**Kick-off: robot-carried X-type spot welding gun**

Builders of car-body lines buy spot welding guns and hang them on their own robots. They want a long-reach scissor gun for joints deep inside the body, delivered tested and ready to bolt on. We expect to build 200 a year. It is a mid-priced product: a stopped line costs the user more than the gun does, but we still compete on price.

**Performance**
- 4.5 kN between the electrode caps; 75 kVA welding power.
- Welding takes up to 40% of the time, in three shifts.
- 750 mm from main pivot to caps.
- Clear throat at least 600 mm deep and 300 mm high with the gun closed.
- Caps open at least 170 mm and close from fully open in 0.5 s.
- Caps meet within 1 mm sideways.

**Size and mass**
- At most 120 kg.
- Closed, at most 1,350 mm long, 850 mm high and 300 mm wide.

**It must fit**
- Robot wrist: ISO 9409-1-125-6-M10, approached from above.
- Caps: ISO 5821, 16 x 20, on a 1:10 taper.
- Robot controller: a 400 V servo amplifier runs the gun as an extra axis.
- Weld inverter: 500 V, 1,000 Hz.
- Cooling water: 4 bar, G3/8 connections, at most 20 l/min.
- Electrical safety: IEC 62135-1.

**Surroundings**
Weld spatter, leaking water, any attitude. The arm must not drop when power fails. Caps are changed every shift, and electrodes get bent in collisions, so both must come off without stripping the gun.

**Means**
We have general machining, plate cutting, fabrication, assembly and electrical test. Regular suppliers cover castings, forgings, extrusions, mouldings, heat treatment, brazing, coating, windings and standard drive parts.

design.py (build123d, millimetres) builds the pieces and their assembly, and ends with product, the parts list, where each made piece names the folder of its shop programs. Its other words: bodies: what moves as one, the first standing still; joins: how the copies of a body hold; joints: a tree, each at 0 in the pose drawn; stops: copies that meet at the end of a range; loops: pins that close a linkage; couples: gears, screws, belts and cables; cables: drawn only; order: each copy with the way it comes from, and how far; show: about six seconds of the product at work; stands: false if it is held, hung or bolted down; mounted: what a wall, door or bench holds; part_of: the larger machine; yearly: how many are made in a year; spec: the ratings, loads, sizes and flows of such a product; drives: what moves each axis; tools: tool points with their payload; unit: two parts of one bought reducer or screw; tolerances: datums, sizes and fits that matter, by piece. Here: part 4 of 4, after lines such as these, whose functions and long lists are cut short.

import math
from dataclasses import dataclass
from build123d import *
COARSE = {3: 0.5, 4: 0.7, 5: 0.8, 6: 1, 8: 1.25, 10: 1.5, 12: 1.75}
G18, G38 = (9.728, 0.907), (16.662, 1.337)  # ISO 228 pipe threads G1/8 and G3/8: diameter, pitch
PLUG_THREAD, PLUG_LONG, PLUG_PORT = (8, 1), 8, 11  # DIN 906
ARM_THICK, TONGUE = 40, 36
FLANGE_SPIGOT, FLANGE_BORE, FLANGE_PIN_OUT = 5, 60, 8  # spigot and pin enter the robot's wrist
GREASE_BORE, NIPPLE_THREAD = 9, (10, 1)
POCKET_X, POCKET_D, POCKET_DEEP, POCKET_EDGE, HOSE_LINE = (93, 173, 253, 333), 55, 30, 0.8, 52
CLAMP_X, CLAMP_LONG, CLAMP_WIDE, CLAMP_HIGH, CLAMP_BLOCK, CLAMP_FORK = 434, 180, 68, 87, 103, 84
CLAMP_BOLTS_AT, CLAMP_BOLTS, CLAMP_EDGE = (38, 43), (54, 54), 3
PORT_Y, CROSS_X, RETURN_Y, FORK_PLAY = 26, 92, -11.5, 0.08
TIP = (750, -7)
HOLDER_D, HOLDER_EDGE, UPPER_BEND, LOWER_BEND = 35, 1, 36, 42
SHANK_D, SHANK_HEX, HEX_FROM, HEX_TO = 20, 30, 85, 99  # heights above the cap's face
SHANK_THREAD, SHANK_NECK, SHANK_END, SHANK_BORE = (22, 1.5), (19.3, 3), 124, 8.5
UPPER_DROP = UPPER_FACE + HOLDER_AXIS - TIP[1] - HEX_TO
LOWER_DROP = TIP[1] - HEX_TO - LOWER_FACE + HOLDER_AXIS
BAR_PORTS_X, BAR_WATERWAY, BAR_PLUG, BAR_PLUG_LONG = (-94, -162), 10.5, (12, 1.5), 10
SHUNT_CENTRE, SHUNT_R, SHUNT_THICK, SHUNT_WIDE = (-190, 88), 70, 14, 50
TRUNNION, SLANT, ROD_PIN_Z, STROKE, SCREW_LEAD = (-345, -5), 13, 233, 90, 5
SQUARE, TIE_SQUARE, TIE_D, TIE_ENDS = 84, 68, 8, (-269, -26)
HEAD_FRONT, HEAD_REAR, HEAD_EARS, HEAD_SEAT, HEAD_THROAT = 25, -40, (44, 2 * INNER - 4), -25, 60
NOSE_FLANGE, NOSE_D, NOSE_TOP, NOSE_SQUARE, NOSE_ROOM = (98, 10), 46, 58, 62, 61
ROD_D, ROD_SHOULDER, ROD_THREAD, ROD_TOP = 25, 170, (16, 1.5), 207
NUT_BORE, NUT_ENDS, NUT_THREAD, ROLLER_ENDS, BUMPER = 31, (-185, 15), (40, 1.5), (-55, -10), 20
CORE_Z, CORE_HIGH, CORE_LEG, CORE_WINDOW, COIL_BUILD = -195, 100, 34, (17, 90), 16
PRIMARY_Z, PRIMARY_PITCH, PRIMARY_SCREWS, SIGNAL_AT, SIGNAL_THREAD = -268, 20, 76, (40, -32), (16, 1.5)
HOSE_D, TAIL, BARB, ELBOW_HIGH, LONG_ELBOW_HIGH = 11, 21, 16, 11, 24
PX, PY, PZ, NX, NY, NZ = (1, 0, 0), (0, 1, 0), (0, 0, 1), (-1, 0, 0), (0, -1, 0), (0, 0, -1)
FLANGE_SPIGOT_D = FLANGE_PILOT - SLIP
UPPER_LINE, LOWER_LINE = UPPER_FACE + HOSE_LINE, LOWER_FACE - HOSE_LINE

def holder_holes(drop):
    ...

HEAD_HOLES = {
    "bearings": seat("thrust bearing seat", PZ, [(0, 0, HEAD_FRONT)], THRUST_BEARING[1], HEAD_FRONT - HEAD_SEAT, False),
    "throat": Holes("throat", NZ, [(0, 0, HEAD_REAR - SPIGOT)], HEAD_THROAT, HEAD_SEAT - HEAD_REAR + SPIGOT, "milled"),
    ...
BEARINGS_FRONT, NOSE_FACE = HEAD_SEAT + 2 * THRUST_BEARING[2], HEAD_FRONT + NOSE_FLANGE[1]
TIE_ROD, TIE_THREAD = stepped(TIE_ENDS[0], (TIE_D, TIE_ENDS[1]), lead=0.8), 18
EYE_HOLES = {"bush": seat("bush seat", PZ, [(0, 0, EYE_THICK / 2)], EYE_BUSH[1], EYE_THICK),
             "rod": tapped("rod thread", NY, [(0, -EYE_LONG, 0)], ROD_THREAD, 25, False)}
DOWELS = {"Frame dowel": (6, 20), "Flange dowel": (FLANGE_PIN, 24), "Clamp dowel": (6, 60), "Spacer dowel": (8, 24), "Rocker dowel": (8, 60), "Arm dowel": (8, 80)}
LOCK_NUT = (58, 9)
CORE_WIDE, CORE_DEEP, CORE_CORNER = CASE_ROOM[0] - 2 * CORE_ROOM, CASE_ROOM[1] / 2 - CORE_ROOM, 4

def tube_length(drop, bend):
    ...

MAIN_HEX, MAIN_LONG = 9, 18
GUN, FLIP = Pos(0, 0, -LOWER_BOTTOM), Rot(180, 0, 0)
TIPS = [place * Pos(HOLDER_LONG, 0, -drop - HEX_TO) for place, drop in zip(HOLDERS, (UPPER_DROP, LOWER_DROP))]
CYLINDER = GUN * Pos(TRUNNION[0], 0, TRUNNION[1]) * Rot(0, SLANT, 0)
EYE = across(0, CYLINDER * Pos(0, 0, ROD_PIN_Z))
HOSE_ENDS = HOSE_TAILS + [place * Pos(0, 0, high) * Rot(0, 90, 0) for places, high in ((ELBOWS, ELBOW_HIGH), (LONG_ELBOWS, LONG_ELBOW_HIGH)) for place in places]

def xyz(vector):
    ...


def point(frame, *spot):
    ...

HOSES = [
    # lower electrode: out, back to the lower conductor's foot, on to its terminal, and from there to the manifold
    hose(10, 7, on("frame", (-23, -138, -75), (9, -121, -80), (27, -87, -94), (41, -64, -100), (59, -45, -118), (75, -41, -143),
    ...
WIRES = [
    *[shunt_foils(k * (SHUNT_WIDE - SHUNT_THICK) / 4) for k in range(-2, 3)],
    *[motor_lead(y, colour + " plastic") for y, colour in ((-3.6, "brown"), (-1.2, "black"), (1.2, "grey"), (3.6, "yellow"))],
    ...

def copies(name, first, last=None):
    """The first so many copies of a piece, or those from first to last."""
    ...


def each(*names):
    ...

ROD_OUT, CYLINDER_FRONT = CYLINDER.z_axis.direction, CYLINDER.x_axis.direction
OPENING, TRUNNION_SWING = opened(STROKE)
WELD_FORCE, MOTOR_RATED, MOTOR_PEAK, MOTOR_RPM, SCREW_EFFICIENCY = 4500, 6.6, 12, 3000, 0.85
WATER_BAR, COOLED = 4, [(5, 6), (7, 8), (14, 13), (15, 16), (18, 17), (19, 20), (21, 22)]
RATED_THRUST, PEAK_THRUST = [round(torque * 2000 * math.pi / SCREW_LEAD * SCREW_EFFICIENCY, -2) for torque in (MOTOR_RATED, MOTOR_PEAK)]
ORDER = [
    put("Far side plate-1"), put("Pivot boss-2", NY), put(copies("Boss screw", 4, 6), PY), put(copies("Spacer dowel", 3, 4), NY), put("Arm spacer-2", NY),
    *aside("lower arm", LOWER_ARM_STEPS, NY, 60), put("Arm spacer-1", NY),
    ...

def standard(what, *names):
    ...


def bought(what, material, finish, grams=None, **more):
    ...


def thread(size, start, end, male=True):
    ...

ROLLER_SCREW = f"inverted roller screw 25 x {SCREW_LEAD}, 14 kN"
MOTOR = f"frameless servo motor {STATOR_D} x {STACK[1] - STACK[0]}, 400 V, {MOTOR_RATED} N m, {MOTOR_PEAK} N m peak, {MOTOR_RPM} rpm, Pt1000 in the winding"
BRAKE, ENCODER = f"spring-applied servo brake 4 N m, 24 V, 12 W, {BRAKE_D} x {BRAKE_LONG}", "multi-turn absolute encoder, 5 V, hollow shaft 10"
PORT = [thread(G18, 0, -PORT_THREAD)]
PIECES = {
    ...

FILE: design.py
    **standard("ISO4762 M3x40", "Brake screw"), **standard("ISO4762 M4x12", "Primary socket screw", "Encoder hub screw"), **standard("ISO4762 M4x35", "Cover screw"),
    **standard("ISO4762 M5x6", "Earth screw"), **standard("ISO4762 M5x12", "Foot screw", "Earth link screw"), **standard("ISO4762 M5x16", "Trunnion screw", "Lid screw"),
    **standard("ISO4762 M5x35", "Manifold screw"), **standard("ISO4762 M6x16", "Boss screw"), **standard("ISO4762 M6x20", "Collar screw", "Nose screw"),
    **standard("ISO4762 M8x25", "Frame screw", "Upper conductor screw"), **standard("ISO4762 M8x35", "Pinch screw"), **standard("ISO4026 M8x10", "Pivot set screw"),
    **standard("ISO4017 M8x35", "Terminal screw"),  # a spanner reaches these behind the pivot, where a key can't
    **standard("ISO4762 M8x100", "Rectifier bolt"), **standard("ISO4762 M10x35", "Upper shunt screw", "Lower conductor screw"),
    **standard("ISO4762 M10x50", "Lower shunt screw"),
    # Class 12.9 in zinc flake. At 65 N m and 40 kN each, the M10 hold a clamp against 1.7 kN m; at 125 N m and 68 kN, the M12 an arm against 4.9 kN m
    **standard("ISO4762 M10x70 12.9 zinc flake", "Clamp screw"), **standard("ISO4762 M12x90 12.9 zinc flake", "Rocker bolt"),
    **standard("ISO4762 M12x200 12.9 zinc flake", "Arm bolt"),
    **standard("ISO10642 M5x16", "Floor screw"), **standard("ISO10642 M8x25", "Transformer screw"),
    **standard("ISO7380 M4x6", "Blanking screw"), **standard("ISO7380 M4x10", "Frame strap screw", "Rocker strap screw"),
    **standard("ISO7089 M8", "Frame washer", "Pinch washer", "Upper conductor washer", "Terminal washer"),
    **standard("ISO7089 M10", "Clamp washer", "Lower conductor washer", "Shunt washer"),
    **{name: bought("conical spring washer DIN 6796, 29 x 13 x 3, tightened flat", "spring steel", "zinc steel") for name in ("Rocker washer", "Arm washer")},
    **standard("ISO4032 M8", "Tie rod nut", "Rectifier nut"), **standard("ISO4032 M12x1.75 class 12", "Rocker nut", "Arm nut"), **standard("ISO4035 M16x1.5", "Pivot nut", "Rod nut"),
    **{name: bought(f"hardened dowel pin {d} m6 x {long}, steel, ISO 8734", "hardened steel, 60 HRC", "ground steel") for name, (d, long) in DOWELS.items()},
    **standard("ORING 35x2.5", "Holder O-ring"), **standard("ORING 19x2", "Shank O-ring"), **standard("ORING 6.5x1.5", "Nipple O-ring"),
    **standard("BEARING 6002", "Tail bearing inner ring", "Tail bearing outer ring"),

    "Grooved pin": bought("grooved pin 2 x 6, round head, steel, ISO 8746", "mild steel", "zinc steel"),
    "Rotor pin": bought("slotted spring pin 6 x 40, steel, ISO 8752", "spring steel", "blackened steel"),
    "Locating pin": bought("parallel pin 6 x 24, stainless steel A2, ISO 2338", "stainless steel 304", "stainless steel"),
    "Grease nipple": bought("cone-head grease nipple M10x1", "mild steel", "zinc steel", threads=[thread(NIPPLE_THREAD, 0, -5.5)]),
    # Pressed into the collar, then honed in line until its own shaft has 0.02 to 0.035 of play; the grease grooves are left out
    "Pivot bush": bought("solid bronze bush ISO 4379, 35 x 39 x 30, CuSn8, with grease grooves and stock for honing", "phosphor bronze", "bronze", 61),
    "Pivot seal": bought("grease seal 35 x 42 x 4", "rubber NBR", "black rubber"),
    "Trunnion bush": bought("flanged composite bush 20 x 23 x 21.5, flange 30", "steel, bronze and PTFE", "tin", 19),
    "Eye bush": bought("wrapped steel bush 20 x 23 x 20, lined with PTFE fabric, 150 MPa dynamic", "steel and PTFE fabric", "tin", 13),
    "Rod bush": bought("sintered bronze bush 25 x 32 x 25", "sintered bronze", "bronze", 51),
    "Rod wiper": bought("rod wiper 25 x 35 x 5, polyurethane", "TPU", "blue plastic"),
    "Front bumper": bought("polyurethane bumper ring 26 x 36 x 8", "TPU", "yellow plastic"),
    "Rear bumper": bought(f"polyurethane bumper ring 10 x 28 x {BUMPER}, 95 Shore A", "TPU", "yellow plastic"),
    "Bumper washer": bought("composite thrust washer 14 x 26 x 1.5, PTFE face toward the rod", "steel, bronze and PTFE", "tin", 4),
    "Rod pin circlip": bought("shaft circlip DIN 471 20 x 1.2, groove 19 x 1.3", "spring steel", "blackened steel", flexible=True),
    "Disc spring": bought("conical spring washer DIN 6796, 18 x 8.4 x 2, 5500 N as tightened", "spring steel", "blackened steel"),
    "Brake key": bought("round-ended key 5 x 5 x 12", "steel C45", "steel"),
    "Bearing lock nut": bought("bearing lock nut KMK 8, M40x1.5, with locking insert", "steel C45", "blackened steel", 85, threads=[thread(NUT_THREAD, 0, LOCK_NUT[1], False)]),
    "Bearing shim": bought("laminated shim ring 62 x 68 x 1, peeled until the outer rings are held tight", "stainless steel 304", "steel"),
    "Thrust bearing inner ring": bought("angular contact ball bearing 7008, 40 x 68 x 15", "bearing steel 100Cr6", "steel", 80),
    "Thrust bearing outer ring": bought("angular contact ball bearing 7008, 40 x 68 x 15", "bearing steel 100Cr6", "steel", 110),
    "Roller screw nut": bought(ROLLER_SCREW, "bearing steel 100Cr6", "steel", 810, threads=[thread(NUT_THREAD, BEARINGS_FRONT, NUT_ENDS[1])]),
    "Roller screw rod": bought(ROLLER_SCREW, "bearing steel 100Cr6", "chrome", 1000, threads=[thread(ROD_THREAD, ROD_SHOULDER, ROD_TOP)]),
    "Motor stator": bought(MOTOR, "laminated silicon steel, copper", "copper", 2280),
    "Motor rotor": bought(MOTOR, "steel ring with neodymium magnets", "nickel", 450),
    "Brake": bought(BRAKE, "mild steel", "zinc steel", 720), "Brake hub": bought(BRAKE, "steel C45", "steel", 50),
    "Encoder": bought(ENCODER, "aluminium", "aluminium", 70), "Encoder hub": bought(ENCODER, "stainless steel 304", "steel", 15),
    "Motor socket": bought("angled M23 power socket, 4 power and 4 signal pins, 630 V, 28 A", "zinc", "steel", 85),
    "Encoder socket": bought("angled M23 signal socket, 12 pins", "zinc", "steel", 80),
    "Dust cap": bought("dust cap for M23 socket", "LDPE", "#c42a3c plastic"),
    "Transformer core": bought(f"E core stack {CORE_WIDE:g} x {CORE_DEEP:g} x {CORE_HIGH}, 0.1 laminations", "electrical steel", "steel", 3550),
    "Core band": bought("stainless steel strap 10 x 0.4 with seal", "stainless steel 304", "stainless steel", flexible=True),
    "Potting resin": bought("filled epoxy casting resin, class F, 20 kV/mm", "epoxy resin", "#3a2a20 plastic", 1050),
    "Middle primary coil": bought("primary coil 500 V 1000 Hz 82 A, 50 turns of strip, potted", "copper, potted", "#b5651d plastic", 1400),
    "Outer primary coil": bought("primary coil 500 V 1000 Hz 34 A, 50 turns of strip, potted", "copper, potted", "#b5651d plastic", 560),
    "Welding diode": bought("disc welding diode 200 V, 7 kA, 46 x 6, clamped with 22 kN", "copper", "nickel", 75),
    "Thermal switch": bought("thermal switch 80 C, normally closed, 24 V", "PBT-GF30", "black plastic", 2),
    "Winding switch": bought("thermal switch 130 C, normally closed, 24 V, sealed for potting, insulated for 4 kV", "PBT-GF30", "black plastic", 3),
    "Current coil": bought("Rogowski current belt, 150 mV/kA", "rubber", "black rubber", 8),
    "Primary socket": bought("primary socket, 2 poles and earth, 690 V, 180 A", "PA6-GF30", "black plastic", 160),
    "Signal socket": bought("M12 signal socket, 4 pins, M16x1.5 thread", "brass", "nickel", 22, threads=[thread(SIGNAL_THREAD, 0, -9)]),
    "Earth lug": bought("crimp ring terminal M5, 16 mm2", "copper", "tin"),
    "Shunt end": bought(f"laminated copper shunt {SHUNT_WIDE} x {SHUNT_THICK} x 325, 0.1 foils, press-welded ends", "copper", "copper"),
    "Electrode cap": bought("electrode cap ISO 5821 F0 16 x 20, CuCrZr", "copper", "copper"),
    **{f"{arm_name} water tube": bought(f"PTFE tube 6 x 4, cut {tube_length(drop, bend)} long", "PTFE", "white plastic", flexible=True)
       for arm_name, drop, bend in (("Upper", UPPER_DROP, UPPER_BEND), ("Lower", LOWER_DROP, LOWER_BEND))},
    "Hose tail": bought("hose barb fitting R1/8, hose 6 mm, straight, brass", "brass", "brass", threads=PORT),
    "Hose elbow": bought("swivel elbow hose barb fitting R1/8, hose 6 mm, brass", "brass", "brass", threads=PORT),
    "Long hose elbow": bought("long banjo hose barb fitting R1/8, hose 6 mm, brass, hexagon socket 5", "brass", "brass", threads=PORT),
    "Ferrule": bought("crimp ferrule for hose 6 x 11", "aluminium", "#b9bab8 aluminium"),
    "Tube ferrule": bought("crimp ferrule for tube 6 x 4, 8 long, stainless steel", "stainless steel 304", "stainless steel"),
    "Main nipple": bought("double nipple R3/8, brass", "brass", "brass", threads=[thread(G38, 0, -10), thread(G38, MAIN_HEX + 1, MAIN_LONG)]),
    "Main nipple cap": bought("threaded transport cap G3/8", "HDPE", "black plastic", threads=[thread(G38, MAIN_HEX + 1, MAIN_LONG, False)]),
    "Water plug": bought("taper screw plug DIN906 M8x1, brass, hexagon socket 4", "brass", "brass", threads=[thread(PLUG_THREAD, 0, -PLUG_LONG)]),
    "Conductor plug": bought("taper screw plug DIN906 M12x1.5, brass, hexagon socket 6", "brass", "brass", threads=[thread(BAR_PLUG, 0, -BAR_PLUG_LONG)]),
    **{name: bought("cable tie 4.8 x 250, nylon, 220 N", "PA6", "white plastic", flexible=True) for name in ("Ribbon tie", "Pair tie", "Bundle tie", "Rocker tie")},
    "Hose marker": bought("hose marker sleeve 11", "silicone", "#b3262c rubber"),
}
PLANNED_THREADS = {
    "Tie rod": [thread((TIE_D, COARSE[TIE_D]), TIE_ENDS[0], TIE_ENDS[0] + TIE_THREAD), thread((TIE_D, COARSE[TIE_D]), TIE_ENDS[1], TIE_ENDS[1] - TIE_THREAD)],
    "Shank": [thread(SHANK_THREAD, HEX_TO + SHANK_NECK[1], SHANK_END)],
    **{name: [{"male": False, "d": holes.d, "pitch": holes.pitch, "from": list(spot), "to": xyz(Vector(spot) - Vector(holes.way) * holes.depth)} for spot in holes.spots]
       for name, holes in (("Cylinder head", HEAD_HOLES["ties"]), ("Rod eye", EYE_HOLES["rod"]), ("Upper holder", holder_holes(UPPER_DROP)["thread"]), ("Lower holder", holder_holes(LOWER_DROP)["thread"]))},
}
for piece, threads in PLANNED_THREADS.items():
    PIECES[piece]["threads"] = threads


def joined(how, names, *others):
    """Each of the copies to one of the others, which share them evenly."""
    names = [names] if isinstance(names, str) else names
    return [[name, others[k * len(others) // len(names)], how] for k, name in enumerate(names)]


SIDE_PLATES = ("Near side plate-1", "Far side plate-1")
JOINS = [
    *joined("press", copies("Frame dowel", 4), *SIDE_PLATES), *joined("press", copies("Frame dowel", 5, 8), *SIDE_PLATES),
    *joined("press", copies("Frame dowel", 9, 12), *copies("Cheek", 2)), *joined("press", copies("Grooved pin", 4), SIDE_PLATES[0]),
    *joined("press", copies("Spacer dowel", 4), *SIDE_PLATES), *joined("press", copies("Arm dowel", 2), *copies("Insulating bush", 3, 4)),
    *joined("press", 2 * copies("Rocker dowel", 4), *copies("Rocker plate", 2)), *joined("press", copies("Insulating bush", 4), "Upper arm-1", "Lower arm-1"),
    *joined("press", copies("Clamp dowel", 4), "Upper arm-1", "Lower arm-1"), *joined("press", "Flange dowel-1", "Robot plate-1"),
    *[join for name in ("Tube nipple", "Tube ferrule") for join in joined("crimp", copies(name, 2), *each("Upper water tube", "Lower water tube"))],
    *joined("press", copies("Pivot bush", 2) + copies("Pivot seal", 2), "Pivot collar-1"),
    *joined("clamp", each("Upper holder", "Lower holder"), *copies("Clamp", 2)),
    *joined("press", copies("Electrode cap", 2), *copies("Shank", 2)),  # they stick on their tapers, and are twisted off when worn
    *joined("press", copies("Trunnion bush", 2), "Cylinder head-1"), *joined("press", each("Rod bush", "Rod wiper"), "Cylinder nose-1"),
    *joined("press", "Eye bush-1", "Rod eye-1"), *joined("glue", "Rotor shaft-1", "Roller screw nut-1"),
    *joined("press", each("Tail bearing inner ring", "Rotor pin"), "Rotor shaft-1"), *joined("press", copies("Dust cap", 2), "Motor socket-1", "Encoder socket-1"),
    *joined("glue", "Motor stator-1", "Cylinder housing-1"), *joined("glue", "Motor rotor-1", "Roller screw nut-1"),
    *joined("glue", each("Front bumper", "Rear bumper"), "Cylinder nose-1", "Rotor shaft-1"), *joined("glue", "Bumper washer-1", "Rear bumper-1"),
    # The secondary is brazed in one piece and tried at 6 bar; its diode faces are lapped afterward
    *joined("braze", copies("Secondary cover", 2), *copies("Secondary turn", 2)), *joined("braze", copies("Secondary turn", 2) + copies("Locating pin", 4), "Centre tap-1"),
    *joined("glue", each("Transformer case", "Middle primary coil") + copies("Transformer core", 2) + copies("Outer primary coil", 2)
            + copies("Secondary turn", 2) + copies("Coil barrier", 4), "Potting resin-1"),
    *joined("tie", copies("Core band", 2), "Transformer core-1"), *joined("glue", each("Thermal switch", "Current coil"), "Plus plate-1"),
    *joined("glue", "Winding switch-1", "Outer primary coil-2"),
    *joined("snap", "Rod pin circlip-1", "Rod pin-1"),
    # Each ferrule goes on with its hose and crimps that onto the barb
    *joined("crimp", copies("Ferrule", 22), *copies("Hose tail", 8), *copies("Hose elbow", 9), *copies("Long hose elbow", 5)),
]

product = {
    "name": "Robotic X-type spot welding gun",
    "yearly": 200,
    "pieces": PIECES,
    "bodies": {
        "frame": list(SIDE_PLATES),
        "rocker": [*each("Lever", "Upper arm", "Pivot collar", "Clamp", "Holder O-ring", "Upper holder", "Upper water tube", "Shank", "Shank O-ring",
                         "Electrode cap", "Upper conductor", "Shunt end", "Rod pin", "Rod pin circlip", "Spatter flap", "Tube nipple", "Tube ferrule", "Nipple O-ring", "Conductor plug", "Rocker tie"),
                   *[copy for name in ("Rocker plate", "Pivot bush", "Pivot seal", "Insulating sheet", "Insulating bush", "Clamp dowel", "Pinch washer", "Pinch screw",
                                       "Upper conductor washer", "Upper conductor screw", "Shunt washer", "Upper shunt screw", "Rocker strap") for copy in copies(name, 2)],
                   *[copy for name in ("Insulating sleeve", "Rocker dowel", "Clamp washer", "Clamp screw", "Water plug", "Rocker strap screw") for copy in copies(name, 4)],
                   *copies("Collar screw", 6), *copies("Rocker washer", 16), *copies("Rocker bolt", 8), *copies("Rocker nut", 8),
                   *copies("Hose tail", 5, 6), *copies("Long hose elbow", 4, 5), *copies("Ferrule", 5, 6), *copies("Ferrule", 21, 22)],
        "cylinder": [*each("Cylinder head", "Cylinder housing", "End plate", "Encoder cover", "Cylinder nose", "Rod bush", "Rod wiper", "Front bumper", "Motor stator",
                           "Bearing shim", "Tail bearing outer ring", "Brake", "Encoder", "Socket riser", "Motor socket", "Encoder socket"),
                     *[copy for name in ("Blanking screw", "Thrust bearing outer ring", "Encoder screw", "Dust cap", "Trunnion bush") for copy in copies(name, 2)],
                     *[copy for name in ("Tie rod", "Tie rod nut", "Nose screw", "Cover screw", "Motor socket screw", "Encoder socket screw") for copy in copies(name, 4)],
                     *copies("Brake screw", 3)],
        "rotor": [*each("Roller screw nut", "Motor rotor", "Bearing lock nut", "Rotor shaft", "Rear bumper", "Tail bearing inner ring", "Brake key", "Brake hub", "Encoder hub"),
                  *each("Rotor pin", "Bumper washer", "Encoder hub screw"), *copies("Thrust bearing inner ring", 2)],
        "rod": each("Roller screw rod", "Rod eye", "Eye bush", "Rod nut"),
    },
    "joins": JOINS,
    "joints": [
        {"name": "pivot", "type": "hinge", "on": "frame", "moves": "rocker", "at": point(GUN, 0, 0, 0), "axis": list(NY), "range": [0, OPENING]},
        {"name": "trunnion", "type": "hinge", "on": "frame", "moves": "cylinder", "at": point(CYLINDER, 0, 0, 0), "axis": list(NY), "range": [0, TRUNNION_SWING]},
        {"name": "stroke", "type": "slide", "on": "cylinder", "moves": "rod", "at": point(CYLINDER, 0, 0, NOSE_TOP), "axis": list(ROD_OUT), "range": [-STROKE, 0]},
        {"name": "rotor", "type": "hinge", "on": "cylinder", "moves": "rotor", "at": point(CYLINDER, 0, 0, HEAD_SEAT), "axis": list(ROD_OUT)},
    ],
    "loops": [{"between": ["rod", "rocker"], "at": point(EYE, 0, 0, 0), "axis": list(NY)}],
    "couples": [{"follows": "rotor", "drive": "stroke", "ratio": -360 / SCREW_LEAD, "between": each("Roller screw nut", "Roller screw rod"), "unit": True}],
    # New caps stop the rod; as they wear and the arms spring it goes up to 10 further, and the rocker bends the apron's top edge aside
    "stops": [{"joint": "stroke", "at": 0, "between": copies("Electrode cap", 2)},
              {"joint": "stroke", "at": -STROKE, "between": each("Roller screw rod", "Bumper washer")}],
    "drives": [{"joint": "stroke", "by": each("Motor stator", "Motor rotor"), "rated": RATED_THRUST, "peak": PEAK_THRUST,
                "speed": MOTOR_RPM / 60 * SCREW_LEAD, "brake": True}],
    "tools": [{"on": "Electrode cap-1", "at": point(TIPS[0], 0, 0, 0), "payload_kg": 0}],
    # Supplies; amplifier and inverter stand in the robot's and the welder's cabinets, with their fuses, the earth-leakage trip and the stop circuit:
    #   400 V three-phase, 12 A peak, from the servo amplifier: motor socket, three phase leads and earth to the stator
    #   24 V, 0.5 A, from the amplifier's brake output: motor socket, two leads to the brake
    #   1 mA, from the amplifier's temperature input: motor socket, two leads to the Pt1000 in the stator's winding
    #   5 V, 0.2 A, from the amplifier's feedback input: encoder socket, one screened cable to the encoder
    #   500 V, 1000 Hz, 150 A, from the weld inverter: primary socket, two bus wires through the three coils, earth wire to the floor's lug,
    #     and the earth link from case to centre tap, so that a fault from primary to secondary trips the inverter
    #   24 V, 10 mA, and the current signal, to the weld timer: signal socket, one loop through the thermal switches on plus plate and winding, two leads to the current coil
    #   10 V direct, 20 kA on short circuit: diodes, plus plate, shunt, upper conductor, arm, clamp, holder, shank, caps, and back by the lower ones to the centre tap
    "cables": HOSES + WIRES,
    "order": ORDER,
    "show": [{"move": {"stroke": -STROKE}, "seconds": 1.2}, {"move": {"stroke": -10}, "seconds": 1}, {"move": {"stroke": 0}, "seconds": 0.4},
             {"move": {"stroke": 0}, "seconds": 0.6}, {"move": {"stroke": -20}, "seconds": 0.4}, {"move": {"stroke": 0}, "seconds": 0.4},
             {"move": {"stroke": 0}, "seconds": 0.6}, {"move": {"stroke": -STROKE}, "seconds": 1}, {"move": {"stroke": 0}, "seconds": 1}],
    "stands": False,
    "mounted": ["Robot plate-1"],
    "part_of": "industrial robot",
    # Dowel holes are drilled and reamed last, through the pieces as they are lined up and bolted; these then stay a numbered set
    "tolerances": {"together": [
        *[[side, other] for side in ("Near side plate", "Far side plate") for other in ("Cheek", "Rear channel", "Arm spacer")],
        *[[arm_name, other] for arm_name, plate in (("Upper arm", "Rocker plate"), ("Lower arm", "Arm spacer")) for other in (plate, "Clamp")],
        ["Cheek", "Robot plate"], ["Arm spacer", "Insulating bush"], ["Rocker plate", "Insulating bush"], ["Rocker plate", "Lever"]],
        # The weld current crosses from tongue to fork, which the clamp screws close: both are held to close sizes
        **{name: {"features": [{"at": [CLAMP_X + CLAMP_BOLTS_AT[0], z, side * TONGUE / 2], "place": 0.035} for side in (1, -1)]}
           for name, z in (("Upper arm", UPPER_LINE), ("Lower arm", LOWER_LINE))},
        "Robot plate": {"features": [{"at": [FLANGE_SPIGOT_D / 2, 0, FLANGE_SPIGOT / 2], "size": [-0.02, 0.02]}]},
        "Clamp": {"features": [{"at": [CLAMP_BOLTS_AT[0], side * (TONGUE + FORK_PLAY) / 2, HOSE_LINE], "place": 0.02} for side in (1, -1)]}},
    "spec": {
        "grams": 105000,
        "work": [{"drive": "stroke", "by": "motor", "out": "pivot", "travel": math.floor(OPENING), "newtons": WELD_FORCE * TIP[0], "rated": PEAK_THRUST}],
        "mates": [["Robot plate-1", "PCD 125"], ["Manifold-1", "G3/8"]],
        "flows": [{"of": "water", "bar": WATER_BAR, "in": point(HOSE_ENDS[start - 1], 0, 0, TAIL), "out": point(HOSE_ENDS[end - 1], 0, 0, TAIL), "bore": 3}
                  for start, end in COOLED],
        "loads": [{"on": "Electrode cap-1", "newtons": WELD_FORCE, "way": list(PZ), "at": point(TIPS[0], 0, 0, 0)},
                  {"on": "Electrode cap-2", "newtons": WELD_FORCE, "way": list(NZ), "at": point(TIPS[1], 0, 0, 0)}],
    },
}
